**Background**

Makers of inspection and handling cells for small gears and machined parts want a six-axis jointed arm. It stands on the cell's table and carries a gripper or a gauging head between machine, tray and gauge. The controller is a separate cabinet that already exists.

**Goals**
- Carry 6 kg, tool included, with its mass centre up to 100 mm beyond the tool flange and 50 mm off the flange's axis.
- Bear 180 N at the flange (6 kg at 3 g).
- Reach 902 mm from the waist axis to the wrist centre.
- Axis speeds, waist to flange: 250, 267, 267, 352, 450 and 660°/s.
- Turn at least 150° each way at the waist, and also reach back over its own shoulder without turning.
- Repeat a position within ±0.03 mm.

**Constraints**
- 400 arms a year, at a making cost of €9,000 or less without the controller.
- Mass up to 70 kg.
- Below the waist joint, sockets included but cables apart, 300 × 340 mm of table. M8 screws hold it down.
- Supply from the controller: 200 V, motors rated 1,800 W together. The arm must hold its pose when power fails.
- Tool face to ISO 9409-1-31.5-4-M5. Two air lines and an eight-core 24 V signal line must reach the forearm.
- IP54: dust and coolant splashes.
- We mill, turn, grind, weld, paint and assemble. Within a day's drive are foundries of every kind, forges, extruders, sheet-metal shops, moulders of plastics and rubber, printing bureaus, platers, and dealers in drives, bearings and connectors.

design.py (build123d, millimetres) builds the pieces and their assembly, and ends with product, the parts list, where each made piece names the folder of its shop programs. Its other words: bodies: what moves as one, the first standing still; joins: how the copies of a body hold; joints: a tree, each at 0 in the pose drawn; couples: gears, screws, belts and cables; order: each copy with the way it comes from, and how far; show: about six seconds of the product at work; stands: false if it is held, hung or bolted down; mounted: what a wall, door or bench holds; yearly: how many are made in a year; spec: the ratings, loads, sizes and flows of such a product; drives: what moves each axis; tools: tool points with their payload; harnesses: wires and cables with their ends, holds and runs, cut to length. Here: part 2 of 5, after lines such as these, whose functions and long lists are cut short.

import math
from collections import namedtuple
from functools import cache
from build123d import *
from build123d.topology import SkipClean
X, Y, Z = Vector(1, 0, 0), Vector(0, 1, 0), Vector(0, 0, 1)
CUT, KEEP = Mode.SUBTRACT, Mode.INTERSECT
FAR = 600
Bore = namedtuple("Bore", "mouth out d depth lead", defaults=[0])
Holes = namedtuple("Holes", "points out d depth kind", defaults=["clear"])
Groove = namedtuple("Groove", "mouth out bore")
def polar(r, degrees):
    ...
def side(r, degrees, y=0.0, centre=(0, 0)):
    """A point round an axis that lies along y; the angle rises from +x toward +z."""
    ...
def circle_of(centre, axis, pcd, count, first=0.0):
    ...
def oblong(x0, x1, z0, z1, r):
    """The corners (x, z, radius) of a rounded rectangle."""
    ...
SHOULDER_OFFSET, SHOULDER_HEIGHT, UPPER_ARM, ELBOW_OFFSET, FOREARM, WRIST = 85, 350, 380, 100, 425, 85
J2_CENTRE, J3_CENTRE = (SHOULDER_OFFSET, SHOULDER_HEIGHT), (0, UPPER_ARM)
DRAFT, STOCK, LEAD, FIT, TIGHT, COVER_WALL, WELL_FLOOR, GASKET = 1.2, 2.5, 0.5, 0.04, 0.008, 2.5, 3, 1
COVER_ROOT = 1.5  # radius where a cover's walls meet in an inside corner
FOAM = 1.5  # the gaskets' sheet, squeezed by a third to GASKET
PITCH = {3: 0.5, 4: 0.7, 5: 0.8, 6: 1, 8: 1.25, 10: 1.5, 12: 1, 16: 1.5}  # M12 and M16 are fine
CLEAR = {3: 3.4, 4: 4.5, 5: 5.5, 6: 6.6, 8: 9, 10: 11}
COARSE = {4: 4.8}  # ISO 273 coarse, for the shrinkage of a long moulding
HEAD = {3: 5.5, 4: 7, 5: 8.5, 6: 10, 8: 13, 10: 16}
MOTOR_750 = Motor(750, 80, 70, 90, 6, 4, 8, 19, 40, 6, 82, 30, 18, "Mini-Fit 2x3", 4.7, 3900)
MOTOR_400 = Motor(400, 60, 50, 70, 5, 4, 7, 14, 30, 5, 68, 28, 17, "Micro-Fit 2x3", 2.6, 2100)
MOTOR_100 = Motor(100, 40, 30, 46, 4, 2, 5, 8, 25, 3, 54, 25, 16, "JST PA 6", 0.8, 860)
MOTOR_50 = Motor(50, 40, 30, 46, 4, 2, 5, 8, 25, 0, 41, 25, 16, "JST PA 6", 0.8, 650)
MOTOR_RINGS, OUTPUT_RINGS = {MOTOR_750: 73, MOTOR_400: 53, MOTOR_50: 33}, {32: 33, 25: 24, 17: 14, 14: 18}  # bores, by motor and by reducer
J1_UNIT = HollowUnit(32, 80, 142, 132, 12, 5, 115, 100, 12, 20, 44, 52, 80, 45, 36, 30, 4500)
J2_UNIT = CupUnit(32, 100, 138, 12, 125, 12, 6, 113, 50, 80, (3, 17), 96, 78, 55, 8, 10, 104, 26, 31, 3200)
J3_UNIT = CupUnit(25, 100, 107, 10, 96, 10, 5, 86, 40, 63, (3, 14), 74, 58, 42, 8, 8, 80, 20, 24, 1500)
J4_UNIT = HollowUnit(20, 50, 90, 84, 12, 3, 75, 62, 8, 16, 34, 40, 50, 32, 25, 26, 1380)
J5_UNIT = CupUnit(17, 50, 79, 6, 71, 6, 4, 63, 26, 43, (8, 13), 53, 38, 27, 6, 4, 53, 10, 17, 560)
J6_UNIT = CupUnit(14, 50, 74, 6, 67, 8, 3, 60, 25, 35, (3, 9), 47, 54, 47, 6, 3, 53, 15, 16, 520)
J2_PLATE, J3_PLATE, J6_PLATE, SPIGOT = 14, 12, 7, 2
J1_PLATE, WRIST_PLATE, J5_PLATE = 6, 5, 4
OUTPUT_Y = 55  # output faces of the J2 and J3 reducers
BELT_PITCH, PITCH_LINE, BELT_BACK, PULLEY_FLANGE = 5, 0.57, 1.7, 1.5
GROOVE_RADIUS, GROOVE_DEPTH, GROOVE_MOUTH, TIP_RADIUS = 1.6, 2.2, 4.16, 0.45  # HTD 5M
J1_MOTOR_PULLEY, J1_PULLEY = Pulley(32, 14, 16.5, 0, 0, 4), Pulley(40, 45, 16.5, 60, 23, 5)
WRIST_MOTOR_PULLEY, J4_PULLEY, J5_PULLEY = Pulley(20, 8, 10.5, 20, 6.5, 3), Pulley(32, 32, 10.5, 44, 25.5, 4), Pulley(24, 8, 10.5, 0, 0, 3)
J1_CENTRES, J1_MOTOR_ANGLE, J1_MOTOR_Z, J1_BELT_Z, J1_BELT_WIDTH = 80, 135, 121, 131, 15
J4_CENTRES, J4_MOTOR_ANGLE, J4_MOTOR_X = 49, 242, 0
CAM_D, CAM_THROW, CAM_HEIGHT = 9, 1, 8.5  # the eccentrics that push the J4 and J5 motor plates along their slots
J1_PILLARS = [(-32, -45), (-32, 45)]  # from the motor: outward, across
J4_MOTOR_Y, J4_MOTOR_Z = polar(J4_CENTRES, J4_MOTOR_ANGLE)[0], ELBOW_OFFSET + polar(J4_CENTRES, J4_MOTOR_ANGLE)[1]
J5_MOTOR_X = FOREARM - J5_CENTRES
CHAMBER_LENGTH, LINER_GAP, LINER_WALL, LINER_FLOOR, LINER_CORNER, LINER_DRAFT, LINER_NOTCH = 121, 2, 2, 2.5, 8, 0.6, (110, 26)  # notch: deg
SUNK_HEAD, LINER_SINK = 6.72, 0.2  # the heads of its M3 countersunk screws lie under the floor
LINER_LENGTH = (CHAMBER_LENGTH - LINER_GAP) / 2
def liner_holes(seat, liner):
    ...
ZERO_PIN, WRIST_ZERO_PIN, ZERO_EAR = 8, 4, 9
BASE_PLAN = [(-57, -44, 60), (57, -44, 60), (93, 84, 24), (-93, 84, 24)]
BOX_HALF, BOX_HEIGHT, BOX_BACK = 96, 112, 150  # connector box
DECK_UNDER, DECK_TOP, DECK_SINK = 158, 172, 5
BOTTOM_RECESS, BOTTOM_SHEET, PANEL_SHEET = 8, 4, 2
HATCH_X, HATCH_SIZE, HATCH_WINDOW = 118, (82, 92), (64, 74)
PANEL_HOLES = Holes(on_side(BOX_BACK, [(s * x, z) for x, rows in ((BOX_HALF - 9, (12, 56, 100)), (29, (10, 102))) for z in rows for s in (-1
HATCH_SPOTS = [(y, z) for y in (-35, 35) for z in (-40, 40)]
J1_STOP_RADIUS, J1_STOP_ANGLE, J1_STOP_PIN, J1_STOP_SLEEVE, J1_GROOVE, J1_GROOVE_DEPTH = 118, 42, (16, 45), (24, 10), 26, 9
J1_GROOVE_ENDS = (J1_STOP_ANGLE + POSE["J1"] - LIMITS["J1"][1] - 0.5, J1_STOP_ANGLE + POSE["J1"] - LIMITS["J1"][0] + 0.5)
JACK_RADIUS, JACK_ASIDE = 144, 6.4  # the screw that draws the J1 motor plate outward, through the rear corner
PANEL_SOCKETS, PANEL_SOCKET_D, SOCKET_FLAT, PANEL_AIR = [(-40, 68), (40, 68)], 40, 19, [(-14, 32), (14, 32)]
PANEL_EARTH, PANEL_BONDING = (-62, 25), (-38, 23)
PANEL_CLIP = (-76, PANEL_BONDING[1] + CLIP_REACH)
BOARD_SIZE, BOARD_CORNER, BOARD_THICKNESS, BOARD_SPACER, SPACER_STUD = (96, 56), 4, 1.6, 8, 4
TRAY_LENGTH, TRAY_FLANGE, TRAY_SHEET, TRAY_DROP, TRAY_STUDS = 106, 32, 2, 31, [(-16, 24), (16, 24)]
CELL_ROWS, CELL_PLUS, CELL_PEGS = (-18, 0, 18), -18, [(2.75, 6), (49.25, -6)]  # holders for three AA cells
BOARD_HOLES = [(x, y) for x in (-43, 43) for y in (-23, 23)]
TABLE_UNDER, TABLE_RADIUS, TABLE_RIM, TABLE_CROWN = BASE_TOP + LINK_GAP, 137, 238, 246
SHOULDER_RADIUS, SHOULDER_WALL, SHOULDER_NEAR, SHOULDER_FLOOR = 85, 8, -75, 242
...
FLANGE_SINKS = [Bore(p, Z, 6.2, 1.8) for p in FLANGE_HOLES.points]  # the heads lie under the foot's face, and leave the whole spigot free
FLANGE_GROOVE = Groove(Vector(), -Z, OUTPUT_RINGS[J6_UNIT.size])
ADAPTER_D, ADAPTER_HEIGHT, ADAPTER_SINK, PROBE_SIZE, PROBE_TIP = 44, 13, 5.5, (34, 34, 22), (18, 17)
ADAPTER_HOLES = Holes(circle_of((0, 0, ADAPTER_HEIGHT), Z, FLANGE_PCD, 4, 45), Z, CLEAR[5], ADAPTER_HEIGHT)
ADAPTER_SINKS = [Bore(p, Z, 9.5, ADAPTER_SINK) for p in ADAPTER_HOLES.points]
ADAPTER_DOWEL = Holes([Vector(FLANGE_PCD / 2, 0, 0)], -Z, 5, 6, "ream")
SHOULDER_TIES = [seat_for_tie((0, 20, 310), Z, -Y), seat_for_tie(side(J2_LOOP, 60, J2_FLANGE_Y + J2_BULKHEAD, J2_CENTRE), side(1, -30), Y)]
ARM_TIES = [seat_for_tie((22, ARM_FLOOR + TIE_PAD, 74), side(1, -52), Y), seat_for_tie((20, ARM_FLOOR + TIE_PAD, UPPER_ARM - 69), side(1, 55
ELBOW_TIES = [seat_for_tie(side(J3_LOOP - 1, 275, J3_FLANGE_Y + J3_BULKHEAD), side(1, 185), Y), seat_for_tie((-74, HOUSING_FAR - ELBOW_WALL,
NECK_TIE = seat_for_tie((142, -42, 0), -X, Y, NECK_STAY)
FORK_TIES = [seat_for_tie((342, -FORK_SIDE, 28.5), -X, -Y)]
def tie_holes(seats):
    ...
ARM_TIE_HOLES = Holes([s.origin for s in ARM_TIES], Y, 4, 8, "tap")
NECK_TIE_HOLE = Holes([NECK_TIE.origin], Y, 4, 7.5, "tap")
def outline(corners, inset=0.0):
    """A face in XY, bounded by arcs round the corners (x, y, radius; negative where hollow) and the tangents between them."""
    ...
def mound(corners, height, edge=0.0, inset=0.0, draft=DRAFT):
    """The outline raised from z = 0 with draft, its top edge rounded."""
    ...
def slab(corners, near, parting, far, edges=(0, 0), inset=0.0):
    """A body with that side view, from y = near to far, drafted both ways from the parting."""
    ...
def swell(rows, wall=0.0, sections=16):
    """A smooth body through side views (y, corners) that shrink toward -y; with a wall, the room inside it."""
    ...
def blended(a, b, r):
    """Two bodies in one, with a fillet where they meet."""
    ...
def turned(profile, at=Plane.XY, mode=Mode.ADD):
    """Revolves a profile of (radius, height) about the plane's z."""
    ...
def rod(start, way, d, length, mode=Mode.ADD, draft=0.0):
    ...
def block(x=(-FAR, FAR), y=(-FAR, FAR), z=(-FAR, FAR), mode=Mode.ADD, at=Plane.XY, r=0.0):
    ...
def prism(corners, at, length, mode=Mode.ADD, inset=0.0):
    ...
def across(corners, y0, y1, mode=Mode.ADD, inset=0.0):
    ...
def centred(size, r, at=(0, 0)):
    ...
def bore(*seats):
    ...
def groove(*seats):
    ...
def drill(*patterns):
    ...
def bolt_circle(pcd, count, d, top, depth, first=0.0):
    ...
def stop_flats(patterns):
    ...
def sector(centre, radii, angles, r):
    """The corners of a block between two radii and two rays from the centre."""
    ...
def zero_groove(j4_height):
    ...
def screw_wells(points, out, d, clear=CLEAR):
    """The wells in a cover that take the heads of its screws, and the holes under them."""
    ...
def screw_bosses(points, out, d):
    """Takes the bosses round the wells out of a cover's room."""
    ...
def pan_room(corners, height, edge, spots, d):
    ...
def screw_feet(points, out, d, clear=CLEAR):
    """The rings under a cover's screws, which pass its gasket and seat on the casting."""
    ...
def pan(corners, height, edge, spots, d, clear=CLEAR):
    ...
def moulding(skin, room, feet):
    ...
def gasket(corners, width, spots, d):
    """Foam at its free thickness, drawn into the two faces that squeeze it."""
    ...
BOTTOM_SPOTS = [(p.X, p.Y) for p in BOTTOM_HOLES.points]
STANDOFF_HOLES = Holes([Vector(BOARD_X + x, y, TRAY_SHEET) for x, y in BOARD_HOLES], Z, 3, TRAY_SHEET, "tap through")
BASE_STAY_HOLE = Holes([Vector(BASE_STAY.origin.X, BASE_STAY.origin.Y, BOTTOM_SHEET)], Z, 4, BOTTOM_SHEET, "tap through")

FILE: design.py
def make_bottom_gasket():
    return gasket(BASE_PLAN, 9, BOTTOM_SPOTS, 4)


def make_bottom_plate():
    with BuildPart() as part:
        with BuildSketch():
            add(outline(BASE_PLAN))
            with Locations(*BOTTOM_SPOTS):
                Circle(CLEAR[4] / 2, mode=CUT)
        extrude(amount=BOTTOM_SHEET)
        drill(BASE_STAY_HOLE)
    return part.part


PANEL = oblong(2 - BOX_HALF, BOX_HALF - 2, 4, BOX_HEIGHT - 4, 9)
PANEL_SPOTS = [(p.X, p.Z) for p in PANEL_HOLES.points]


def make_connector_panel():
    with BuildPart() as part:
        with BuildSketch():
            add(outline(PANEL))
            for spots, d in ((PANEL_SPOTS, CLEAR[4]), ([PANEL_EARTH, PANEL_BONDING, PANEL_CLIP], 4), (PANEL_SOCKETS, PANEL_SOCKET_D + 0.4), (PANEL_AIR, 12.4)):
                with Locations(*spots):
                    Circle(d / 2, mode=CUT)
            with Locations(*[(x, z - SOCKET_FLAT - 0.2) for x, z in PANEL_SOCKETS]):  # flats that keep the sockets from turning
                Rectangle(20, 3, align=(Align.CENTER, Align.MAX))
        extrude(amount=PANEL_SHEET)
    return part.part


def make_panel_gasket():
    return gasket(PANEL, 7, PANEL_SPOTS, 4)


def hatch_plate(studs=()):
    with BuildPart() as part:
        with BuildSketch():
            RectangleRounded(*HATCH_SIZE, 5)
            with Locations(*HATCH_SPOTS):
                Circle(CLEAR[4] / 2, mode=CUT)
            for y, z in studs:
                with Locations((y, z - TRAY_DROP)):
                    Circle(2, mode=CUT)
        extrude(amount=PANEL_SHEET)
    return part.part


def make_side_plate():
    return hatch_plate(TRAY_STUDS)


def make_neck_plate():
    return hatch_plate()


def make_battery_tray():
    t = TRAY_SHEET
    with BuildPart() as part:
        with BuildSketch(Plane.XZ) as section:
            Polygon((-TRAY_LENGTH, 0), (0, 0), (0, TRAY_FLANGE), (-t, TRAY_FLANGE), (-t, t), (-TRAY_LENGTH, t), align=None)
            for corner, r in (((0, 0), 2 * t), ((-t, t), t)):
                fillet(section.vertices().sort_by_distance(corner)[0], r)
        extrude(amount=BOARD_SIZE[1] / 2, both=True)
        drill(STANDOFF_HOLES, Holes([Vector(0, y, z) for y, z in TRAY_STUDS], X, CLEAR[4], t))
    return part.part


def make_side_gasket():
    return gasket(centred(HATCH_SIZE, 5), 8, HATCH_SPOTS, 4)


def make_battery_board():
    with BuildPart() as part:
        with BuildSketch():
            RectangleRounded(*BOARD_SIZE, BOARD_CORNER)
            with Locations(*BOARD_HOLES):
                Circle(1.6, mode=CUT)
            with Locations(*[(CELL_PLUS, y) for y in CELL_ROWS]), Locations(*CELL_PEGS):
                Circle(1.32, mode=CUT)
        extrude(amount=BOARD_THICKNESS)
    return part.part


# ================================================================ shoulder
def j2_lug(angle, sense):
    """Side view of a cast stop lug: a face for the pad, and a ramp down to the barrel behind it."""
    spots = [(side(u, angle, 0, J2_CENTRE) + side(PAD_SIZE[2] + v, angle + 90 * sense), r) for u, v, r in ((78, 2, 2), (94, 2, 2), (85, 12, 9), (66, 38, 2))]
    return [(p.X, p.Z, r) for p, r in spots][::sense]


def j1_groove(width):
    with BuildSketch(Plane.XY.offset(TABLE_UNDER + J1_GROOVE_DEPTH), mode=Mode.PRIVATE) as floor:
        SlotArc(Edge.make_three_point_arc(*(polar(J1_STOP_RADIUS, a) for a in (J1_GROOVE_ENDS[0], sum(J1_GROOVE_ENDS) / 2, J1_GROOVE_ENDS[1]))), width)
    return floor.sketch.face()


@cache
def shoulder_skin():
    with BuildPart() as skin:
        turned([(0, TABLE_UNDER - STOCK), (TABLE_RADIUS, TABLE_UNDER - STOCK), (TABLE_RADIUS, TABLE_RIM), (50, TABLE_CROWN), (0, TABLE_CROWN)])
        fillet(skin.edges().filter_by(GeomType.CIRCLE).filter_by_position(Axis.Z, TABLE_RIM - 1, TABLE_RIM + 1), 9)
        add(slab(SHOULDER_SIDE, SHOULDER_NEAR + 0.5, 0, HOUSING_FAR, (0, 8)))
        add(Plane.XZ.offset(-SHOULDER_NEAR - 1) * mound(SHOULDER_COVER[0][1], STOCK + 1))
        rod(side(0, 0, 40, J2_CENTRE), Y, 2 * SHOULDER_RADIUS - 2.5, BARREL_END + STOCK - 40, draft=DRAFT)
        for stop in J2_STOPS:
            across(j2_lug(*stop), *J2_LUG_Y)
        add(slab(centred((20, REAR_SIZE[1] + 6), 5, (REAR_X + 7, REAR_Z)), REAR_Y - REAR_SIZE[0] / 2 - 2, 0, REAR_Y + REAR_SIZE[0] / 2 + 2, (2, 2)))
    return skin.part


@cache
def shoulder_room():
    floor = SHOULDER_FLOOR - SHOULDER_WALL + 14
    inside = [(-91, floor, 14), (44, floor, 14), (74, 256, -9), *SHOULDER_SIDE[3:]]
    with BuildPart() as room:
        add(slab(inside, SHOULDER_NEAR - STOCK, 0, HOUSING_FAR - SHOULDER_WALL, (0, 3), SHOULDER_WALL))
        rod(side(0, 0, 30, J2_CENTRE), Y, 2 * (SHOULDER_RADIUS - SHOULDER_WALL) - 2.5, BARREL_END + STOCK - 30)
        rod(SHOULDER_ZERO_HOLE.points[0], -Y, 18, 14, CUT)
        rod(SHOULDER_EARTH_HOLE.points[0], Y, 14, 14, CUT)
        rod(J2_FACE.mouth, Y, J2_UNIT.od + 6, J2_BULKHEAD + STOCK, CUT)
        block((42, FAR), (J2_FLANGE_Y - STOCK, J2_FLANGE_Y + J2_BULKHEAD), mode=CUT)
        rod(side(0, 0, 0, J2_CENTRE), Y, J2_SEAT.d - 2 * STOCK, 40)
        block((-8, 8), (SHOULDER_TIES[0].origin.Y, 70), (280, 300), CUT, r=3)
        for p in SHOULDER_COVER_HOLES.points[:4]:
            rod(p - Y * STOCK, Y, 12, 22, CUT)
        for p in REAR_HOLES.points:
            rod(p, X, 12, 13, CUT)
        low = SHOULDER_COVER_HOLES.points[4]
        block((-120, 64), (-90, SHOULDER_NEAR + 15), (TABLE_UNDER, low.Z + 7), CUT, r=3)
        rod((0, 0, TABLE_UNDER - STOCK), Z, J1_CABLE_BORE.d - 2 * STOCK, 30)
        prism(centred((REAR_SIZE[0] - 24, REAR_SIZE[1] - 20), 10, (REAR_Y, REAR_Z)), Plane.YZ.offset(REAR_X - 8), 25)
    return room.part


def make_shoulder():
    with BuildPart() as part:
        add(shoulder_skin())
        add(shoulder_room(), mode=CUT)
        block(z=(0, TABLE_UNDER), mode=CUT)
        block(y=(-FAR, SHOULDER_NEAR), z=(256, FAR), mode=CUT)
        block(y=(BARREL_END, FAR), z=(256, FAR), mode=CUT)
        block(x=(-FAR, REAR_X), z=(250, FAR), mode=CUT)
        bore(J1_OUTPUT_SEAT, J1_TUBE_SEAT, J1_CABLE_BORE, J2_WAY, J2_FACE, J2_SEAT, J2_SEAL_SEAT)
        extrude(j1_groove(J1_GROOVE), J1_GROOVE_DEPTH, dir=-Z, mode=CUT)
        drill(J1_OUTPUT_HOLES, J2_HOLES, SHOULDER_COVER_HOLES, REAR_HOLES, TABLE_ZERO_HOLE, SHOULDER_ZERO_HOLE, SHOULDER_EARTH_HOLE, SHOULDER_LINER_HOLES, *PAD_HOLES, *tie_holes(SHOULDER_TIES))
    return part.part


def shoulder_cover_skin():
    with BuildPart() as skin:
        add(swell(SHOULDER_COVER))
        screw_wells(SHOULDER_COVER_HOLES.points, -Y, 4)
    return skin.part


def shoulder_cover_room():
    with BuildPart() as room:
        add(swell(SHOULDER_COVER, COVER_WALL))
        screw_bosses(SHOULDER_COVER_HOLES.points, -Y, 4)
    return room.part


def shoulder_cover():
    return shoulder_cover_skin(), shoulder_cover_room(), screw_feet(SHOULDER_COVER_HOLES.points, -Y, 4)


def make_shoulder_cover():
    return moulding(*shoulder_cover())


def make_shoulder_gasket():
    return gasket(SHOULDER_COVER[0][1], 5, [(p.X, p.Z) for p in SHOULDER_COVER_HOLES.points], 4)


REAR_PAN = (centred(REAR_SIZE, 10), REAR_COVER_HEIGHT, 6, REAR_SPOTS, 4)


def make_shoulder_rear_cover():
    return moulding(*pan(*REAR_PAN))


def make_rear_gasket():
    return gasket(REAR_PAN[0], 5, REAR_SPOTS, 4)


# ================================================================ upper arm
def hub_crown(centre, radius):
    with BuildPart() as crown:
        rod(side(0, 0, ARM_OUTER, centre), Y, 2 * (radius - HUB_SKIRT), ARM_CROWN + STOCK - ARM_OUTER, draft=DRAFT)
        fillet(crown.faces().sort_by(Axis.Y)[-1].edges(), CROWN_EDGE)
    return crown.part


def arm_rim_stock():
    with BuildPart() as stock:
        block(y=(ARM_OUTER, FAR))
        for centre, radius, _ in ARM_HUBS:
            rod(side(0, 0, ARM_OUTER, centre), Y, 2 * (radius - CROWN_LEDGE), ARM_CROWN - ARM_OUTER, CUT)
    return stock.part


@cache
def upper_arm_skin():
    with BuildPart() as skin:
        add(blended(slab(ARM_SIDE, ARM_INNER + 1, ARM_PARTING, ARM_OUTER + STOCK, (3, 0)), swell(ARM_SWELL, sections=8), 5))
        for centre, radius, unit in ARM_HUBS:
            rod(side(0, 0, ARM_PARTING, centre), -Y, 2 * radius - 3, ARM_PARTING - ARM_INNER + STOCK, draft=DRAFT)
            rod(side(0, 0, ARM_PARTING, centre), -Y, unit.face + 2 * BOSS_RIM, ARM_PARTING - OUTPUT_Y + 2 + STOCK, draft=DRAFT)
            add(hub_crown(centre, radius))
        with Locations(Pos(side(0, 0, 0, J3_CENTRE)) * Rot(0, -LUG_ANGLE, 0)):
            add(slab(oblong(LUG_RADIUS - 10, LUG_RADIUS + 2, -13, 13, 3), ARM_INNER + 1, ARM_PARTING, LUG_TO + 2))
        flanks = HORN_ANGLE - HORN_HALF, HORN_ANGLE + HORN_HALF
        add(slab(sector((0, 0), (LOWER_HUB - 6, HORN_RADII[1] + 1.5), (flanks[0] - 2, flanks[1] + 2), 3), ARM_INNER + 0.5, ARM_PARTING, HORN_Y[1], (0, 2)))
        add(Plane.XZ.offset(-ARM_INNER - 2) * mound(sector((0, 0), HORN_RADII, flanks, 2), ARM_INNER + 2 - HORN_Y[0], 1))
        for p, (centre, _, _) in zip(ARM_ZERO_HOLES.points, ARM_HUBS):
            root = p + (side(0, 0, p.Y, centre) - p) * 0.2
            add(slab([(root.X, root.Z, 2 * ZERO_EAR), (p.X, p.Z, ZERO_EAR)], ARM_PARTING - 2, ARM_PARTING, ARM_FLOOR))
        add(slab(ARM_EAR, ARM_INNER + 2, ARM_PARTING, ARM_FLOOR - ARM_WALL, (2, 2)))
    return skin.part


@cache
def upper_arm_room():
    top, crown, lid = ARM_OUTER + STOCK, ARM_CROWN + STOCK, ARM_FLOOR - ARM_WALL
    with BuildPart() as room:
        add(slab(ARM_SIDE, ARM_FLOOR, top - 1, top, (3, 0), ARM_RAIL))
        add(slab(ARM_SIDE, ARM_INNER + 1 + ARM_WALL, lid - 6, lid, (3, 3), ARM_WALL))
        add(Plane.XZ.offset(8 - lid) * mound(ARM_SWELL[1][1], lid - 8 - ARM_SWELL[-1][0] - 10, 14, 9, draft=3))
        for z in ARM_CORE_HOLES:
            rod((0, lid - 1, z), Y, 24, ARM_WALL + 2)
        for p in ARM_COVER_HOLES.points:
            rod(p + Y * STOCK, -Y, 14, top - ARM_FLOOR + 1, CUT)
        for (centre, radius, unit), pocket, web, corner in zip(ARM_HUBS, ARM_POCKETS, ARM_WEBS, CHAMBER_CORNERS):
            at, boss, skirt = Plane(side(0, 0, 0, centre), z_dir=Y), unit.face / 2 + BOSS_RIM + 0.5, radius - HUB_SKIRT
            rod(at.origin, Y, 2 * radius + 6, top, CUT)
            turned([(boss, ARM_INNER - STOCK), (skirt, ARM_INNER - STOCK), (skirt, web - corner), (skirt - corner, web), (boss + 4, web), (boss, web - 4)], at)
            rod(pocket.mouth, Y, pocket.d + 2, crown - pocket.mouth.Y)
        for window, gap in zip(ARM_WINDOWS, CROWN_GAPS):
            across(window, ARM_FLOOR, crown)
            across(gap, top, crown)
        for seat in ARM_TIES:
            rod(seat.origin, -Y, 22, TIE_PAD, CUT, draft=-5)
    return room.part


def make_upper_arm():
    with BuildPart() as part:
        add(upper_arm_skin())
        add(upper_arm_room(), mode=CUT)
        block(y=(-FAR, OUTPUT_Y - 2), mode=CUT)
        add(arm_rim_stock(), mode=CUT)
        for centre, radius, _ in ARM_HUBS:  # seal tracks
            turned([(radius - 12, ARM_INNER - 5), (radius + 2, ARM_INNER - 5), (radius + 2, ARM_INNER), (radius - 12, ARM_INNER)], Plane(side(0, 0, 0, centre), z_dir=Y), CUT)
        block(x=(ARM_INNER - LUG_SCREWS[0], LUG_SEAT), y=(-20, 20), z=(0, 10), at=Plane(LUG_HOLES.points[0], Y, LUG_HOLES.out), mode=CUT)
        bore(*ARM_PILOTS, *ARM_POCKETS)
        groove(*ARM_GROOVES)
        drill(*ARM_HOLES, *ARM_LINER_HOLES, LUG_HOLES, LUG_DOWEL_HOLE, ARM_COVER_HOLES, CROWN_HOLES, ARM_EARTH_HOLE, ARM_TIE_HOLES, UNION_HOLE, ARM_ZERO_HOLES, TRANSPORT_HOLES)
    return part.part


ARM_COVER_SCREWS = ARM_COVER_HOLES._replace(points=ARM_COVER_HOLES.points + CROWN_HOLES.points)
ARM_PAN = ([(x, z, r - 1.5) for x, z, r in ARM_SIDE], ARM_COVER_HEIGHT, ARM_COVER_EDGE, [(p.X, p.Z, p.Y - ARM_OUTER) for p in ARM_COVER_SCREWS.points], 4, COARSE)


def make_upper_arm_cover():
    return moulding(*pan(*ARM_PAN))


def make_arm_gasket():
    return gasket(ARM_PAN[0], 5, [(p.X, p.Z) for p in ARM_COVER_HOLES.points], 4)


def liner_body(liner, wall=0.0, floor=0.0):
    """The outside of a liner, standing on its floor; with a wall, the room inside it, which flares at the lip."""
    r = liner.radius - wall
    lip = r + (LINER_LENGTH - floor) * math.tan(math.radians(LINER_DRAFT))
    rim = [(lip, LINER_LENGTH - 3), (lip + wall / 2, LINER_LENGTH)] if wall else [(lip, LINER_LENGTH)]
    with BuildPart() as body:
        turned([(0, floor), (r, floor), *rim, (0, LINER_LENGTH)])
        fillet(body.faces().sort_by(Axis.Z)[0].edges(), LINER_CORNER - wall)
    return body.part


def liner_notch():
    """Where the harness is tied."""
    span, depth = LINER_NOTCH
    return mound(sector((0, 0), (20, 160), (-span / 2, span / 2), 6), depth, 4, draft=3)


def liner_skin(liner):
    with BuildPart() as skin:
        add(liner_body(liner))
        rod((0, 0, 0), Z, 2 * liner.eye, LINER_FLOOR, CUT, draft=5)
        add(liner_notch(), mode=CUT)
    return skin.part


def liner_room(liner):
    r, mouth = CLEAR[3] / 2, SUNK_HEAD / 2 + LINER_SINK
    with BuildPart() as room:
        add(liner_body(liner, LINER_WALL, LINER_FLOOR))
        for p in liner_holes(Plane.XY, liner).points:
            turned([(0, 0), (r - 0.01, 0), (r, LINER_FLOOR - mouth + r), (mouth, LINER_FLOOR), (mouth, LINER_FLOOR + 1), (0, LINER_FLOOR + 1)], Plane(p))
    return room.part


@cache
def make_liner(liner):
    with BuildPart() as part:
        add(liner_skin(liner))
        add(liner_room(liner), mode=CUT)
    return part.part


LUG_CLEAR = Holes([Vector(y - LUG_SCREWS[0], 0, LUG_THICK) for y in LUG_SCREWS], Z, CLEAR[8], LUG_THICK)
LUG_SINKS = [Bore(p, Z, 14, LUG_SINK) for p in LUG_CLEAR.points]
LUG_REAMED = Holes([Vector(LUG_DOWEL - LUG_SCREWS[0], 0, LUG_THICK)], Z, LUG_DOWEL_HOLE.d, LUG_THICK, "ream through")

LUG_PLAN = oblong(LUG_FROM - LUG_SCREWS[0], LUG_TO - LUG_SCREWS[0], -LUG_WIDTH / 2, LUG_WIDTH / 2, 3)


def make_stop_lug():
    with BuildPart() as part:
        prism(LUG_PLAN, Plane.XY, LUG_THICK)
        bore(*LUG_SINKS)
        drill(LUG_CLEAR, LUG_REAMED)
    return part.part


# ================================================================ elbow
@cache
def elbow_body(wall=0.0):
    return slab(ELBOW_SIDE, ELBOW_NEAR + wall, ELBOW_PARTING, HOUSING_FAR - wall, (ELBOW_EDGE - wall,) * 2, wall)


@cache
def elbow_skin():
    with BuildPart() as skin:
        add(elbow_body())
        rod((0, 40, 0), Y, 2 * ELBOW_RADIUS - 1, BARREL_END + STOCK - 40, draft=DRAFT)
    return skin.part


@cache
def elbow_room():
    face, back = J3_FLANGE_Y - STOCK, J3_FLANGE_Y + J3_BULKHEAD
    with BuildPart() as room:
        add(elbow_body(ELBOW_WALL))
        block(x=(ELBOW_SEAM - STOCK, FAR), mode=CUT)
        block((-180, ELBOW_SEAM - STOCK), (-70, ELBOW_PARTING - STOCK), (-90, 165))
        across([(0, 8, 8), (0, 70, 8), (-40, 58, 8), (-62, 34, 8)], face, HOUSING_FAR, CUT)  # strut behind the bulkhead
        rod((0, -43, 0), Y, 2 * J3_MOTOR_ROOM, face + 43)
        rod((0, back, 0), Y, 2 * J3_CHAMBER, BARREL_END + STOCK - back)
        rod(ELBOW_ZERO_HOLE.points[0], -Y, 18, 14, CUT)
        rod((0, face, 0), Y, J3_UNIT.od + 6, back - face, CUT)
        rod((0, 0, 0), Y, J3_SEAT.d - 2 * STOCK, 50)
        rod((0, ELBOW_NEAR, 0), Y, J3_UNIT.od + 4, 20)
        rod(J4_DECK_FACE.mouth, X, J4_WELL.d + 11, 40, CUT)
        rod((0, 0, ELBOW_OFFSET), X, 74, J4_DECK_FACE.mouth.X)
        prism([(0, ELBOW_OFFSET, 32), (J4_MOTOR_Y, J4_MOTOR_Z, 19.5)], Plane.YZ, 29)  # belt way
        block((0, J4_DECK_FACE.mouth.X), (-26, face), (45, 80))
        rod((0, 0, ELBOW_OFFSET), X, J4_DECK_BORE.d - 2 * STOCK, 60)
        rod((J4_SEAT.mouth.X + STOCK, 0, ELBOW_OFFSET), X, J4_WELL.d - 2 * STOCK, 40)
        for p in ELBOW_BOSSES:
            rod(p - Y * STOCK, Y, 16, 21, CUT)
    return room.part


def elbow_rim_stock():
    with BuildPart() as stock:
        across(ELBOW_SIDE, SEAM_FLOOR, ELBOW_PARTING, inset=-2)
        across(ELBOW_SIDE, SEAM_FLOOR, ELBOW_PARTING, CUT, inset=12)
        block(x=(ELBOW_SEAM - 10, FAR), mode=CUT)
    return stock.part


def make_elbow():
    with BuildPart() as part:
        add(elbow_skin())
        add(elbow_room(), mode=CUT)
        block(x=(-FAR, ELBOW_FRONT), y=(-FAR, BARREL_END), mode=KEEP)
        block(x=(-FAR, ELBOW_SEAM), y=(-FAR, SEAM_FLOOR), mode=CUT)
        for span in SEAM_ENDS:
            across(oblong(-25, ELBOW_SEAM, *span, 10), 0, ELBOW_PARTING, CUT)
        add(elbow_rim_stock(), mode=CUT)
        bore(ELBOW_COVER_SEAT, J3_FACE, J3_SEAT, J3_SEAL_SEAT, J4_WELL, J4_SEAL_SEAT, J4_SEAT, J4_DECK_BORE, J4_DECK_FACE, EYE_FACE, RIM_SINK, *ELBOW_PADS)
        zero_groove(ELBOW_OFFSET)
        stop_flats(J3_STOP_HOLES)
        drill(J3_HOLES, J4_HOLES, J4_PLATE_HOLES, ELBOW_COVER_HOLES, ELBOW_PILLAR_HOLES, RIM_HOLE, FITTING_HOLES, UNDER_HOLE, EYE_HOLE, ELBOW_EARTH_HOLE, ELBOW_ZERO_HOLE, ELBOW_LINER_HOLES, J4_CAM_HOLE, *J3_STOP_HOLES, *ELBOW_TIE_HOLES)
    return part.part


ELBOW_PADS = [Bore(p - Y * STOCK, -Y, 20, STOCK) for p in ELBOW_BOSSES]
ELBOW_TIE_HOLES = [*tie_holes(ELBOW_TIES[:1]), Holes([ELBOW_TIES[1].origin], -Y, 4, ELBOW_WALL, "tap through")]
ELBOW_COVER_EDGE, ELBOW_COVER_RIM = ELBOW_SEAM - GASKET, ELBOW_PARTING - GASKET
ELBOW_COVER_FEET = [p - Y * GASKET for p in ELBOW_COVER_HOLES.points]
ELBOW_PILLAR_TOPS = [Vector(p.X, ELBOW_PILLAR_Y, p.Z) for p in ELBOW_PILLAR_HOLES.points]
ELBOW_COVER_SCREWS = ELBOW_COVER_FEET + ELBOW_PILLAR_TOPS


def elbow_near_half(wall=0.0):
    return Plane.XZ.offset(-ELBOW_COVER_RIM) * mound(ELBOW_SIDE, ELBOW_COVER_RIM - ELBOW_NEAR - wall, ELBOW_EDGE - wall, wall)


def elbow_cover_skin():
    with BuildPart() as skin:
        add(blended(elbow_near_half(), swell(ELBOW_BULGE), COVER_ROOT))
        block(x=(ELBOW_COVER_EDGE, FAR), mode=CUT)
        add(swell(ELBOW_BULGE).split(Plane.YZ.offset(ELBOW_COVER_EDGE)))
        screw_wells(ELBOW_COVER_SCREWS, -Y, 4)
    return skin.part


def slide_land():
    """Behind the rim's ear the wall tapers toward the open front, as draft for the mould's slide."""
    lean = math.tan(math.radians(0.55))
    with BuildPart() as way_out:
        add(elbow_near_half(COVER_WALL))
        block(*BEHIND_EAR, KEEP)
    with BuildPart() as land:
        block(*BEHIND_EAR)
        extrude(way_out.faces().sort_by(Axis.X)[-1], FAR, dir=(-1, lean, -lean), mode=CUT)
    return land.part


def elbow_cover_room():
    with BuildPart() as room:
        add(elbow_near_half(COVER_WALL))
        add(swell(ELBOW_BULGE, COVER_WALL))
        screw_bosses(ELBOW_COVER_FEET, -Y, 4)
        screw_bosses(ELBOW_PILLAR_TOPS, -Y, 4)
        fillet(room.edges(Select.NEW), COVER_ROOT)
        add(slide_land(), mode=CUT)
    return room.part


def elbow_cover_opening():
    """What the casting takes up in front of the cover."""
    with BuildPart() as opening:
        block((ELBOW_COVER_EDGE, 200), (ELBOW_COVER_Y, 100), (-200, 250))
    return opening.part


def rim_ear():
    with BuildPart() as ear:
        add(Plane(RIM_EAR - Y * RIM_EAR_LENGTH, Z, Y) * mound(oblong(0, 2 * RIM_EAR_D, -RIM_WEB / 2, RIM_WEB / 2, 0.5), RIM_EAR_LENGTH - 2 * GASKET, draft=0.6))
        add(elbow_near_half(COVER_WALL / 2), mode=KEEP)
        rod(RIM_EAR, -Y, RIM_EAR_D, RIM_EAR_LENGTH, draft=-0.6)
        rod(RIM_EAR, -Y, RIM_INSERT[1], RIM_EAR_LENGTH, CUT, draft=0.6)
    return ear.part


def elbow_cover_feet():
    return [*screw_feet(ELBOW_COVER_FEET, -Y, 4), rim_ear()]


@cache
def make_elbow_cover():
    return moulding(elbow_cover_skin() - elbow_cover_room(), elbow_cover_opening(), elbow_cover_feet())


def make_elbow_gasket():
    """A foam strip on the three faces of the cover's rim, drawn into the casting that squeezes it."""
    flats = make_elbow_cover().faces().filter_by(GeomType.PLANE)
    with SkipClean(), BuildPart() as part:
        for out, level in ((Y, ELBOW_COVER_RIM), (X, ELBOW_COVER_EDGE), (Y, ELBOW_COVER_Y)):
            for face in flats.filter_by(lambda f: f.normal_at().dot(out) > 0.99 and abs(f.center().dot(out) - level) < 0.01):
                flats += extrude(face, FOAM, dir=out, clean=False).faces().filter_by(GeomType.PLANE)  # its ends turn the corner
        add([Solid.make_cylinder(HEAD[4] / 2, 3, Plane(p - Y, z_dir=Y)) for p in ELBOW_COVER_FEET], clean=False, mode=CUT)
    return part.part


# ================================================================ forearm
def forearm_body(corners, wall=0.0):
    return slab(corners, wall - FOREARM_HALF_WIDTH, 0, FOREARM_HALF_WIDTH - wall, (FOREARM_EDGE - wall / 2,) * 2)


@cache
def neck_skin():
    return forearm_body(oblong(NECK_BACK - 30, NECK_FRONT + 33, -FOREARM_HALF_HEIGHT, FOREARM_HALF_HEIGHT, 14))


@cache
def neck_room():
    half = FOREARM_HALF_HEIGHT - FOREARM_WALL
    with BuildPart() as room:
        add(forearm_body(oblong(NECK_BACK + NECK_END_WALL + 2, NECK_FRONT - NECK_END_WALL, -half, half, 9), FOREARM_WALL))
        rod((NECK_BACK - 10, 0, 0), X, 69, 30)
        rod((NECK_FRONT + 10, 0, 0), -X, 40, 30)
        for p in NECK_HATCH_HOLES.points:
            rod(p, -Y, 20, 12, CUT)
        rod(NECK_TIE.origin, -Y, 22, 8, CUT)
    return room.part


def make_neck():
    with BuildPart() as part:
        add(neck_skin())
        block(x=(NECK_BACK, NECK_FRONT), mode=KEEP)
        r = NECK_SPIGOT / 2
        turned([(0, 0), (r, 0), (r, 3 - LEAD), (r - LEAD, 3), (0, 3)], Plane.YZ.offset(NECK_FRONT))
        add(neck_room(), mode=CUT)
        prism(NECK_RECESS, NECK_HATCH, 5, CUT)
        prism(NECK_WINDOW, NECK_HATCH, -14, CUT)
        bore(J4_OUTPUT_SEAT, NECK_FACE, *AIR_FACES)
        zero_groove(0)
        drill(J4_OUTPUT_HOLES, NECK_HOLES, NECK_DOWEL, AIR_HOLES, NECK_HATCH_HOLES, NECK_TIE_HOLE)
    return part.part


@cache
def fork_skin():
    return forearm_body([(NECK_FRONT - 16, 14 - FOREARM_HALF_HEIGHT, 14), (FOREARM, 0, FORK_TIP), (NECK_FRONT - 16, FOREARM_HALF_HEIGHT - 14, 14)])


@cache
def fork_room():
    half = FOREARM_HALF_HEIGHT - FOREARM_WALL
    with BuildPart() as room:
        block((NECK_FRONT + FORK_END_WALL, FORK_CROTCH - FOREARM_WALL), (-FORK_GAP, FORK_GAP), (-half, half), r=3)
        for h in (CABLE_COVER_HOLES, BELT_COVER_HOLES):
            for p in h.points[:2]:
                rod(p, -h.out, 12, CHEEK + 4, CUT)
        across(FORK_WINDOW, -FOREARM_HALF_WIDTH, FOREARM_HALF_WIDTH)
        rod((NECK_FRONT - 10, 0, 0), X, 40, 30)
        prism(oblong(FORK_CROTCH, FOREARM + 70, -FORK_GAP, FORK_GAP, 10), Plane.XY.offset(-60), 120)
    return room.part


def make_fork():
    with BuildPart() as part:
        add(fork_skin())
        add(fork_room(), mode=CUT)
        block(x=(0, NECK_FRONT), mode=CUT)
        block((FORK_STEP, FAR), (FORK_SIDE, FAR), mode=CUT)
        block((FORK_STEP, FAR), (-FAR, -FORK_SIDE), mode=CUT)
        bore(FORK_PILOT, J5_SEAT, TRUNNION_SEAT, *FORK_FACES)
        drill(FORK_HOLES, FORK_DOWEL, J5_HOLES, J5_PLATE_HOLES, TRUNNION_HOLES, CABLE_COVER_HOLES, BELT_COVER_HOLES, HAND_HOLE, STAY_HOLE, FORK_ZERO_HOLE, FORK_EARTH_HOLE, GLIDE_HOLES, J5_CAM_HOLE, *tie_holes(FORK_TIES))
    return part.part


# The raised parts of the two covers: outline, height, edge radius
BELT_CROWNS = [([(FORK_COVER_RISE + 12, -33.6, 12), (FOREARM, 0, 46.1), (FORK_COVER_RISE + 12, 33.6, 12)], BELT_COVER_HEIGHT, 10)]
CABLE_CROWNS = [(oblong(FORK_COVER_RISE, HUMP_END, -45.6, 45.6, 10), HUMP_HEIGHT, 7), ([(300, -31, 12), (FOREARM, 0, 46.1), (300, 31, 12)], CABLE_COVER_HEIGHT, 10)]


def fork_cover_skin(crowns, spots):
    raised = [mound(*crown, draft=2) for crown in crowns]
    body = blended(*raised, HUMP_ROOT) if len(raised) > 1 else raised[0]
    with BuildPart() as skin:
        add(blended(body, mound(FORK_COVER, FORK_COVER_FLANGE, inset=-2 * COVER_ROOT), COVER_ROOT))
        add(mound(FORK_COVER, BELT_COVER_HEIGHT + 1, draft=2), mode=KEEP)
        screw_wells(spots, Z, 3)
    return skin.part


def fork_cover_room(crowns, spots):
    with BuildPart() as room:
        for crown in crowns:
            add(pan_room(*crown, spots, 3))
    return room.part


def fork_cover(crowns, holes):
    spots = [(p.X, p.Z) for p in holes.points]
    return fork_cover_skin(crowns, spots), fork_cover_room(crowns, spots[2:]), screw_feet(spots, Z, 3)


def loop_rib():
    (thick, height), roof = LOOP_RIB_SIZE, Plane((0, 0, CABLE_COVER_HEIGHT - COVER_WALL), X, -Z)
    with BuildPart() as rib:
        add(roof * mound(LOOP_RIB, height, inset=-thick, draft=0.6))
        add(roof * mound(LOOP_RIB, height, draft=-0.6), mode=CUT)
        block(x=(0, CABLE_COVER_HOLES.points[2].X), mode=CUT)
    return rib.part


def cable_cover():
    skin, room, feet = fork_cover(CABLE_CROWNS, CABLE_COVER_HOLES)
    return skin, room - loop_rib(), feet


def make_fork_cable_cover():
    return moulding(*cable_cover())


def make_glide_sheet():
    with BuildPart() as part:
        with BuildSketch():
            add([outline(GLIDE_SHEET), outline(GLIDE_TAIL)])
            add(outline(GLIDE_NOTCH), mode=CUT)
            with Locations(*[(p.X, p.Z) for p in GLIDE_HOLES.points]):
                Circle(CLEAR[3] / 2, mode=CUT)
        extrude(amount=GASKET)
    return part.part


def make_fork_belt_cover():
    return moulding(*fork_cover(BELT_CROWNS, BELT_COVER_HOLES))


def make_fork_cable_gasket():
    return gasket(FORK_COVER, 4, [(p.X, p.Z) for p in CABLE_COVER_HOLES.points], 3)


def make_fork_belt_gasket():
    return gasket(FORK_COVER, 4, FORK_COVER_SPOTS, 3)


# ================================================================ wrist
@cache
def wrist_body_skin():
    return slab(oblong(WRIST_BACK - 28, WRIST_FRONT + 28, -WRIST_HALF_HEIGHT, WRIST_HALF_HEIGHT, 24), -WRIST_HALF_WIDTH, 0, WRIST_HALF_WIDTH, (WRIST_EDGE, WRIST_EDGE))


@cache
def wrist_body_room():
    with BuildPart() as room:
        prism(centred((45, 48), 5), Plane.YZ.offset(WRIST_BACK - 10), WRIST_FRONT - WRIST_BACK + 20)
        block((WRIST_BACK - 10, 26), (-17, 17), (-35, 35), r=6)
        block((WRIST_BACK - 10, GUIDE_EDGE - 1), (-29.5, 0), (-17, 17), r=4)  # cable way beside the motor
    return room.part


def make_wrist_body():
    with BuildPart() as part:
        add(wrist_body_skin())
        block(x=(WRIST_BACK, WRIST_FRONT), mode=KEEP)
        add(wrist_body_room(), mode=CUT)
        bore(J5_POCKET, J5_OUTPUT_SEAT, J5_SEAL_TRACK, J5_BEARING_SEAT, J5_RELIEF, *J5_ACCESS, J6_SEAT)
        prism(GUIDE_WINDOW, GUIDE_SEAT, -GUIDE_HOLE.depth - 1, CUT)
        groove(J5_OUTPUT_GROOVE)
        r, depth = J5_SEAL_SEAT.d / 2, J5_SEAL_SEAT.depth
        turned([(r - J5_SEAL_GROOVE, -depth), (r, -depth), (r, 0), (r - J5_SEAL_GROOVE, 0)], Plane(J5_SEAL_SEAT.mouth, z_dir=Y), CUT)
        drill(J5_OUTPUT_HOLES, J6_HOLES, WRIST_COVER_HOLES, J5_ZERO_HOLE, J6_ZERO_HOLE, WRIST_EARTH_HOLE, GUIDE_HOLE)
    return part.part


def make_j5_cable_guide():
    stem, eye, drum, flange, t = GUIDE_STEM / 2, GUIDE_EYE / 2, GUIDE_DRUM / 2, GUIDE_FLANGE / 2, GUIDE_WALL
    screw, flare = GUIDE_SEAT.to_local_coords(GUIDE_HOLE.points[0]), drum - stem - t
    with BuildPart() as part:
        with BuildSketch(Plane.XZ) as trumpet:
            Polygon((stem - t, -2), (stem, -2), (stem, GUIDE_FLOOR - t), (flange, GUIDE_FLOOR - t), (flange, GUIDE_FLOOR), (stem - t, GUIDE_FLOOR), align=None)
            for corner, r in (((stem - t, GUIDE_FLOOR), flare), ((stem, GUIDE_FLOOR - t), flare - t), ((flange, GUIDE_FLOOR), 0.8)):
                fillet(trumpet.vertices().sort_by_distance(corner)[0], r)
        revolve(axis=Axis.Z)
        with BuildSketch(Plane.XZ) as rim:
            Polygon((drum - t, GUIDE_FLOOR), (drum, GUIDE_FLOOR), (drum, GUIDE_TOP - t), (flange, GUIDE_TOP - t), (flange, GUIDE_TOP), (eye, GUIDE_TOP), (eye, GUIDE_TOP - t), (drum - t, GUIDE_TOP - t), align=None)
            for r in (eye, flange):
                fillet(rim.vertices().sort_by_distance((r, GUIDE_TOP - t))[0], 0.8)
        revolve(axis=Axis.Z)
        with BuildSketch(Plane.XY.offset(GUIDE_FLOOR)):
            Polygon((0, 0), *(polar(GUIDE_FLANGE, a) for a in GUIDE_GAP), align=None)
        extrude(amount=GUIDE_TOP - t - GUIDE_FLOOR, mode=CUT)
        for z in (GUIDE_FLOOR, GUIDE_TOP - t - GUIDE_TIE_SLOT[1]):
            block((drum - 2 * t, drum + t), (-GUIDE_TIE_SLOT[0] / 2, GUIDE_TIE_SLOT[0] / 2), (z, z + GUIDE_TIE_SLOT[1]), CUT, Plane.XY.rotated((0, 0, GUIDE_TIE)))
        for span in ((-FAR, GUIDE_EDGE - 4), (GUIDE_EDGE - 0.15, FAR)):
            block(x=span, z=(-FAR, 0), mode=CUT)
        rod(screw + X * 0.5, Z, *GUIDE_FOOT)
        drill(Holes([screw + Z * GUIDE_FOOT[1]], Z, 3.2, GUIDE_FOOT[1]))
    return part.part


WRIST_PAN = (WRIST_COVER, WRIST_COVER_HEIGHT, 19, WRIST_COVER_SPOTS, 3)


def make_wrist_cover():
    return moulding(*pan(*WRIST_PAN))


def make_wrist_gasket():
    return gasket(WRIST_COVER, 4, WRIST_COVER_SPOTS, 3)


# ================================================================ turned pieces
def stepped(outside, inside, edge=0.4):
    """The profile of a turned piece from its steps (diameter, from, to), outside and inside, with every outer corner chamfered."""
    corners = [(d / 2, z) for d, *ends in outside for z in ends] + [(d / 2, z) for d, *ends in inside for z in ends][::-1]
    profile = []
    for before, at, after in zip(corners[-1:] + corners, corners, corners[1:] + corners[:1]):
        into, out = (Vector(at) - Vector(before)).normalized(), (Vector(after) - Vector(at)).normalized()
        profile += [tuple(Vector(at) + v * edge)[:2] for v in (-into, out)] if into.cross(out).Z > 0 and at[0] else [at]
    return profile


def turning(steps, *holes):
    with BuildPart() as part:
        turned(stepped(*steps))
        if holes:
            drill(*holes)
    return part.part


def motor_plate(unit, motor, thick, every=1):
    """Steps and holes of the plate that centres a motor on its reducer; it lies under every so many of the reducer's screws."""
    steps = [(unit.od - FIT, -thick, 0), (unit.spigot - FIT, 0, SPIGOT)], [(motor.pilot, -thick, SPIGOT)]
    holes = bolt_circle(unit.pcd, unit.screws // every, CLEAR[unit.screw], 0, thick, first_hole(unit))
    return steps, holes, Holes(circle_of((0, 0, SPIGOT), Z, motor.pcd, motor.screws, 45), Z, motor.screw, thick + SPIGOT, "tap through")


def own_screws(unit, every):
    """The screws that bear on the reducer alone: they keep the joint together while motor, plate and wave generator are drawn out."""
    return [p for k, p in enumerate(circle_of((0, 0, 0), Z, unit.pcd, unit.screws)) if k % every]


def grooved(plate, seat):
    with BuildPart() as part:
        add(turning(*plate))
        groove(seat)
    return part.part


def notched(plate, seat, points, width):
    with BuildPart() as part:
        add(grooved(plate, seat))
        with BuildSketch():
            for p in points:
                SlotCenterPoint(tuple(p * 1.1)[:2], tuple(p)[:2], width)
        extrude(amount=-plate[1].depth, mode=CUT)
    return part.part


def key_top(motor):
    return motor.shaft / 2 + 0.4 * motor.key


def first_hole(unit):
    return 22.5 if unit is J6_UNIT else 0


J2_SHARED, J3_SHARED = 3, 2
J2_MOTOR_PLATE, J2_NOTCHES = motor_plate(J2_UNIT, MOTOR_750, J2_PLATE, J2_SHARED), (own_screws(J2_UNIT, J2_SHARED), 12)
J3_MOTOR_PLATE, J3_NOTCHES = motor_plate(J3_UNIT, MOTOR_400, J3_PLATE, J3_SHARED), (own_screws(J3_UNIT, J3_SHARED), 10)
J6_MOTOR_PLATE = motor_plate(J6_UNIT, MOTOR_50, J6_PLATE)
J2_MOTOR_GROOVE, J3_MOTOR_GROOVE, J6_MOTOR_GROOVE = (Groove(Z * -thick, -Z, MOTOR_RINGS[m]) for m, thick in ((MOTOR_750, J2_PLATE), (MOTOR_400, J3_PLATE), (MOTOR_50, J6_PLATE)))
GLUE_GAP, TUBE_FLANGE, BEARING_FLOAT = 0.03, 3, 1
INPUT_BEARING, OUTER_BEARING, FORK_BEARING = (8, 16, 5), (6, 15, 5), (25, 37, 7)  # 688, 696 and 6805, all with two seals
# The J5 pulley runs between two bearings: one in the plate, behind a lip seal, and one in a bridge that the plate's boss centres
BRIDGE_PILOT, BRIDGE_FOOT, BRIDGE_LEGS, BRIDGE_HEIGHT, BRIDGE_PLAN = 50, 4.5, 31, 23, centred((24, J5_UNIT.od), 10)
BRIDGE_ROOM = Bore(Vector(), -Z, BRIDGE_PILOT, 16, LEAD)
BRIDGE_SEAT = Bore(Z * BRIDGE_ROOM.depth, -Z, OUTER_BEARING[1] + 0.01, OUTER_BEARING[2] + 0.5, 0.3)
BRIDGE_EYE = Holes([BRIDGE_SEAT.mouth], -Z, 11, BRIDGE_HEIGHT - BRIDGE_ROOM.depth)
BRIDGE_HOLES = bolt_circle(J5_UNIT.pcd, 2, CLEAR[4], BRIDGE_FOOT, BRIDGE_FOOT, 90)
J5_SEAL_Z, OUTER_BEARING_Z = -J5_PLATE - SPIGOT, -J5_PLATE - BRIDGE_ROOM.depth - OUTER_BEARING[2]
J5_BEARING_PLATE = (
    ([(BRIDGE_PILOT - FIT, J5_SEAL_Z, -J5_PLATE), (J5_UNIT.od, -J5_PLATE, 0), (J5_UNIT.spigot - FIT, 0, SPIGOT), (24, SPIGOT, 7)], [(INPUT_BEARING[1], J5_SEAL_Z, -1), (14, -1, 2), (INPUT_BEARING[1] + GLUE_GAP, 2, 7)]),
    bolt_circle(J5_UNIT.pcd, J5_UNIT.screws, CLEAR[4], 0, J5_PLATE),
    bolt_circle(J5_UNIT.pcd, 2, 4, 0, J5_PLATE, 90)._replace(kind="tap through"),
)
J5_INPUT = MOTOR_100._replace(key=2)  # the input shaft has the motor's diameter
J5_SHAFT_FLAT, FLAT, J5_KEY, J5_KEY_Z = (8.5, 14.5), 0.5, (10, J5_INPUT.key), -13.5  # parallel key DIN 6885 A 2 x 2 x 10
J5_KEY_SEAT = Plane((key_top(J5_INPUT) - J5_KEY[1], 0, J5_KEY_Z), Z, X)
J5_SHAFT = [(OUTER_BEARING[0] + TIGHT, OUTER_BEARING_Z, -20), (8 - FIT, -20, 2), (8 + TIGHT, 2, 7), (10, 7, 8.5), (8 - FIT, *J5_SHAFT_FLAT)], [(0, OUTER_BEARING_Z, J5_SHAFT_FLAT[1])]
FORK_BEARING_Z, V_RING_SEAT, V_RING_Z = J5_BEARING_SEAT.mouth.Y + FORK_SIDE, 37, 6
TRUNNION_STEP, TRUNNION_END = FORK_BEARING_Z - BEARING_FLOAT, FORK_BEARING_Z + FORK_BEARING[2]
TRUNNION = (
    ([(60, -TRUNNION_FLANGE, 0), (TRUNNION_SEAT.d - FIT, 0, V_RING_Z), (V_RING_SEAT, V_RING_Z, TRUNNION_STEP), (FORK_BEARING[0] - 0.02, TRUNNION_STEP, TRUNNION_END)], [(32, -TRUNNION_FLANGE, 6), (20, 6, TRUNNION_END)]),
    bolt_circle(TRUNNION_PCD, 4, CLEAR[3], 0, TRUNNION_FLANGE, 45),
)
J5_SHAFT_THREAD = Holes([Z * J5_SHAFT_FLAT[1]], Z, 3, 6, "tap")
J1_TUBE = [(J1_UNIT.bore - 2, -97, 0), (66, 0, TUBE_FLANGE)], [(J1_UNIT.bore - 7, -97, TUBE_FLANGE)]
J4_TUBE = [(J4_UNIT.bore - 1.5, -82, 0), (53, 0, TUBE_FLANGE)], [(20, -82, TUBE_FLANGE)]

MOTOR_PILLAR, COVER_PILLAR = DECK_UNDER - J1_MOTOR_Z - J1_PLATE, ELBOW_PARTING - ELBOW_PILLAR_Y
TOOL_FLANGE = [(J6_UNIT.hole - FIT, -2, 0), (J6_UNIT.face + 2, 0, FLANGE_FOOT), (FLANGE_D - 0.02, FLANGE_FOOT, FLANGE_HEIGHT)], [(0, -2, 4), (FLANGE_RECESS, 4, FLANGE_HEIGHT)]
TOOL_ADAPTER = [(FLANGE_RECESS - FIT, -4, 0), (ADAPTER_D, 0, ADAPTER_HEIGHT)], [(0, -4, ADAPTER_HEIGHT)]
ADAPTER_THREAD = Holes([Vector(0, 0, ADAPTER_HEIGHT)], Z, 10, ADAPTER_HEIGHT + 4, "tap through")
Pillar = namedtuple("Pillar", "d length stud stud_length thread thread_depth")
J1_PILLAR, ELBOW_PILLAR, SPANNER_FLATS = Pillar(15, MOTOR_PILLAR, 6, 11, 6, 14), Pillar(12, COVER_PILLAR, 5, 9, 4, 9), (6, 16)


def make_j2_motor_plate():
    return notched(J2_MOTOR_PLATE, J2_MOTOR_GROOVE, *J2_NOTCHES)


def make_j3_motor_plate():
    return notched(J3_MOTOR_PLATE, J3_MOTOR_GROOVE, *J3_NOTCHES)


def make_j6_motor_plate():
    return grooved(J6_MOTOR_PLATE, J6_MOTOR_GROOVE)


def make_j5_bearing_plate():
    return turning(*J5_BEARING_PLATE)


def make_j5_bridge():
    with BuildPart() as part:
        prism(BRIDGE_PLAN, Plane.XY, BRIDGE_HEIGHT)
        block(y=(BRIDGE_LEGS, FAR), z=(BRIDGE_FOOT, FAR), mode=CUT)
        block(y=(-FAR, -BRIDGE_LEGS), z=(BRIDGE_FOOT, FAR), mode=CUT)
        bore(BRIDGE_ROOM, BRIDGE_SEAT)
        drill(BRIDGE_EYE, BRIDGE_HOLES)
    return part.part


def j5_shaft_profile():
    journal, (d, start, step), (seat, _, collar), *rest = J5_SHAFT[0]
    outer_end = stepped([journal, (d, start, step)], [(0, journal[1], step)])[:5]
    return [(0, journal[1]), *outer_end, (d / 2, step - 1), (seat / 2, step), *stepped([(seat, journal[1], collar), *rest], J5_SHAFT[1])[2:-1]]


def j5_key(mode=Mode.ADD):
    with BuildSketch(J5_KEY_SEAT) as plan:
        SlotOverall(*J5_KEY)
    extrude(plan.sketch, J5_KEY[1], mode=mode)


def make_j5_input_shaft():
    with BuildPart() as part:
        turned(j5_shaft_profile())
        block(x=(4 - FLAT, 4.5), z=J5_SHAFT_FLAT, mode=CUT)
        j5_key(CUT)
        drill(J5_SHAFT_THREAD)
    return part.part


def make_j5_key():
    with BuildPart() as part:
        j5_key()
    return part.part


def make_trunnion():
    return turning(*TRUNNION)


def tube_holes(u, d=CLEAR[3], top=TUBE_FLANGE, depth=TUBE_FLANGE):
    return bolt_circle(u.shaft + 11, 3, d, top, depth, 90)


def tube_threads(u):
    return tube_holes(u, 3, u.length, 5.8)


def make_j1_cable_tube():
    return turning(J1_TUBE, tube_holes(J1_UNIT))


def make_j4_cable_tube():
    return turning(J4_TUBE, tube_holes(J4_UNIT))


def pillar_steps(p):
    relief = 2 * PITCH[p.stud]
    return [(p.stud, -p.stud_length, -relief), (p.stud - 1.4 * PITCH[p.stud], -relief, 0), (p.d, 0, p.length)], [(0, -p.stud_length, p.length)]


def pillar_thread(p):
    return Holes([Vector(0, 0, p.length)], Z, p.thread, p.thread_depth, "tap")


def pillar(p):
    with BuildPart() as part:
        turned(stepped(*pillar_steps(p)))
        block(y=(p.d / 2 - 1, FAR), z=SPANNER_FLATS, mode=CUT)
        block(y=(-FAR, 1 - p.d / 2), z=SPANNER_FLATS, mode=CUT)
        drill(pillar_thread(p))
    return part.part


def make_motor_pillar():
    return pillar(J1_PILLAR)


def make_cover_pillar():
    return pillar(ELBOW_PILLAR)


def make_tool_flange():
    with BuildPart() as part:
        turned(stepped(*TOOL_FLANGE))
        bore(*FLANGE_SINKS)
        groove(FLANGE_GROOVE)
        drill(FLANGE_THREADS, FLANGE_DOWEL, FLANGE_HOLES)
    return part.part


def make_tool_adapter():
    with BuildPart() as part:
        turned(stepped(*TOOL_ADAPTER))
        bore(*ADAPTER_SINKS)
        drill(ADAPTER_HOLES, ADAPTER_DOWEL, ADAPTER_THREAD)
    return part.part


# ================================================================ bought: belts and catalogue pulleys with finished bores
def pulley_radius(p):
    return round(p.teeth * BELT_PITCH / math.tau - PITCH_LINE, 2)


def pulley_steps(p):
    back, flange = -PULLEY_FLANGE - p.hub_length, round(2 * pulley_radius(p) + 4)
    return [(p.hub, back, -PULLEY_FLANGE)] * bool(p.hub) + [(flange, -PULLEY_FLANGE, p.width)], [(p.bore, back, p.width)]


def pulley_teeth(p):
    """The corners of the HTD form: round grooves whose flanks flare out into rounded tips."""
    tip, root = pulley_radius(p) - TIP_RADIUS, pulley_radius(p) - GROOVE_DEPTH + GROOVE_RADIUS
    half = math.degrees(math.asin(GROOVE_MOUTH / 2 / tip))
    return [(*polar(at, 360 * k / p.teeth + a), r) for k in range(p.teeth) for at, a, r in ((tip, -half, TIP_RADIUS), (root, 0, -GROOVE_RADIUS), (tip, half, TIP_RADIUS))]


def pulley_set_holes(p):
    r, z = (p.hub / 2, -PULLEY_FLANGE - p.hub_length / 2) if p.hub else (pulley_radius(p), p.width / 2)
    return [Holes([way * r + Z * z], way, p.set_screw, r - p.bore / 2 + 1, "tap through") for way in (X, Y)]


@cache
def pulley(p, motor=None):
    with BuildPart() as part:
        turned(stepped(*pulley_steps(p)))
        block(z=(0, FAR), mode=CUT)
        prism(pulley_teeth(p), Plane.XY, p.width)
        bore(Bore(Z * p.width, Z, p.bore, p.width, LEAD))
        if motor:
            block((0, key_top(motor) + 0.3), (-motor.key / 2, motor.key / 2), mode=CUT)
        drill(*pulley_set_holes(p))
    return part.part


def make_j1_motor_pulley():
    return pulley(J1_MOTOR_PULLEY, MOTOR_400)


def make_j1_pulley():
    return pulley(J1_PULLEY)


@cache
def make_wrist_motor_pulley():
    return pulley(WRIST_MOTOR_PULLEY, MOTOR_100)


def make_j4_pulley():
    return pulley(J4_PULLEY)


def make_j5_pulley():
    return pulley(J5_PULLEY, J5_INPUT)


def make_belt(driven, driver, centres, width):
    wheels = [(0, 0, pulley_radius(driven)), (centres, 0, pulley_radius(driver))]
    with BuildPart() as part:
        with BuildSketch():
            add(outline(wheels, -BELT_BACK))
            add(outline(wheels), mode=CUT)
            for span in outline(wheels).edges().filter_by(GeomType.LINE):  # teeth on the free spans only
                with Locations(*[span.position_at(s / span.length) for s in range(15, int(span.length) - 12, BELT_PITCH)]):
                    Circle(1.5)
        extrude(amount=width)
    return part.part


# ================================================================ sheet pieces
# Plan, slot centres and slot direction of the plates that slide to tension a belt; origin on the motor
J1_MOTOR_PLATE = [(*J1_PILLARS[0], 10), (0, -35, 9), (36, -2, 6), (36, 10, 6), (0, 35, 9), (*J1_PILLARS[1], 10)], J1_PILLARS, 0
JACK_THREAD = Holes([Vector(42, JACK_ASIDE, J1_PLATE / 2)], X, 3, 11, "tap")
J4_SLOTS = [(p.Y - J4_MOTOR_Y, p.Z - J4_MOTOR_Z) for p in J4_PLATE_HOLES.points]
J4_MOTOR_PLATE = [(-20, -15, 7), (10, -12, 10), (16, 17, 6), (8, 40, -14), (*J4_SLOTS[1], 8), (*J4_SLOTS[0], 7)], J4_SLOTS, J4_MOTOR_ANGLE
J5_PLATE_FRONT = 41
J5_MOTOR_PLATE = oblong(-J5_PLATE_FRONT, 24, -35, 35, 6), [(J5_MOTOR_X - p.X, p.Z) for p in J5_PLATE_HOLES.points], 0
# Each eccentric stands against its plate's edge, at the middle of its throw
J4_PUSH = Vector(0, *polar(1, J4_MOTOR_ANGLE))
J4_CAM = Plane(J4_PLATE_HOLES.points[1] - J4_PUSH * (J4_MOTOR_PLATE[0][4][2] + CAM_D / 2), J4_PUSH, -X)
J5_CAM = Plane((J5_MOTOR_X + J5_PLATE_FRONT + CAM_D / 2, FORK_SIDE, 25), -X, Y)
J4_CAM_HOLE, J5_CAM_HOLE = (Holes([cam.from_local_coords((0, CAM_THROW))], cam.z_dir, 4, 6.8, "tap") for cam in (J4_CAM, J5_CAM))


def plate_threads(motor, thick):
    return Holes(circle_of((0, 0, thick), Z, motor.pcd, motor.screws, 45 * (motor.screws == 2)), Z, motor.screw, thick, "tap through")


def sliding_plate(plan, slots, angle, motor, thick, d, *holes):
    with BuildPart() as part:
        with BuildSketch():
            add(outline(plan))
            Circle(motor.pilot / 2 + 0.15, mode=CUT)
            with Locations(*slots):
                SlotCenterToCenter(3, CLEAR[d], rotation=angle, mode=CUT)
        extrude(amount=thick)
        drill(plate_threads(motor, thick), *holes)
    return part.part
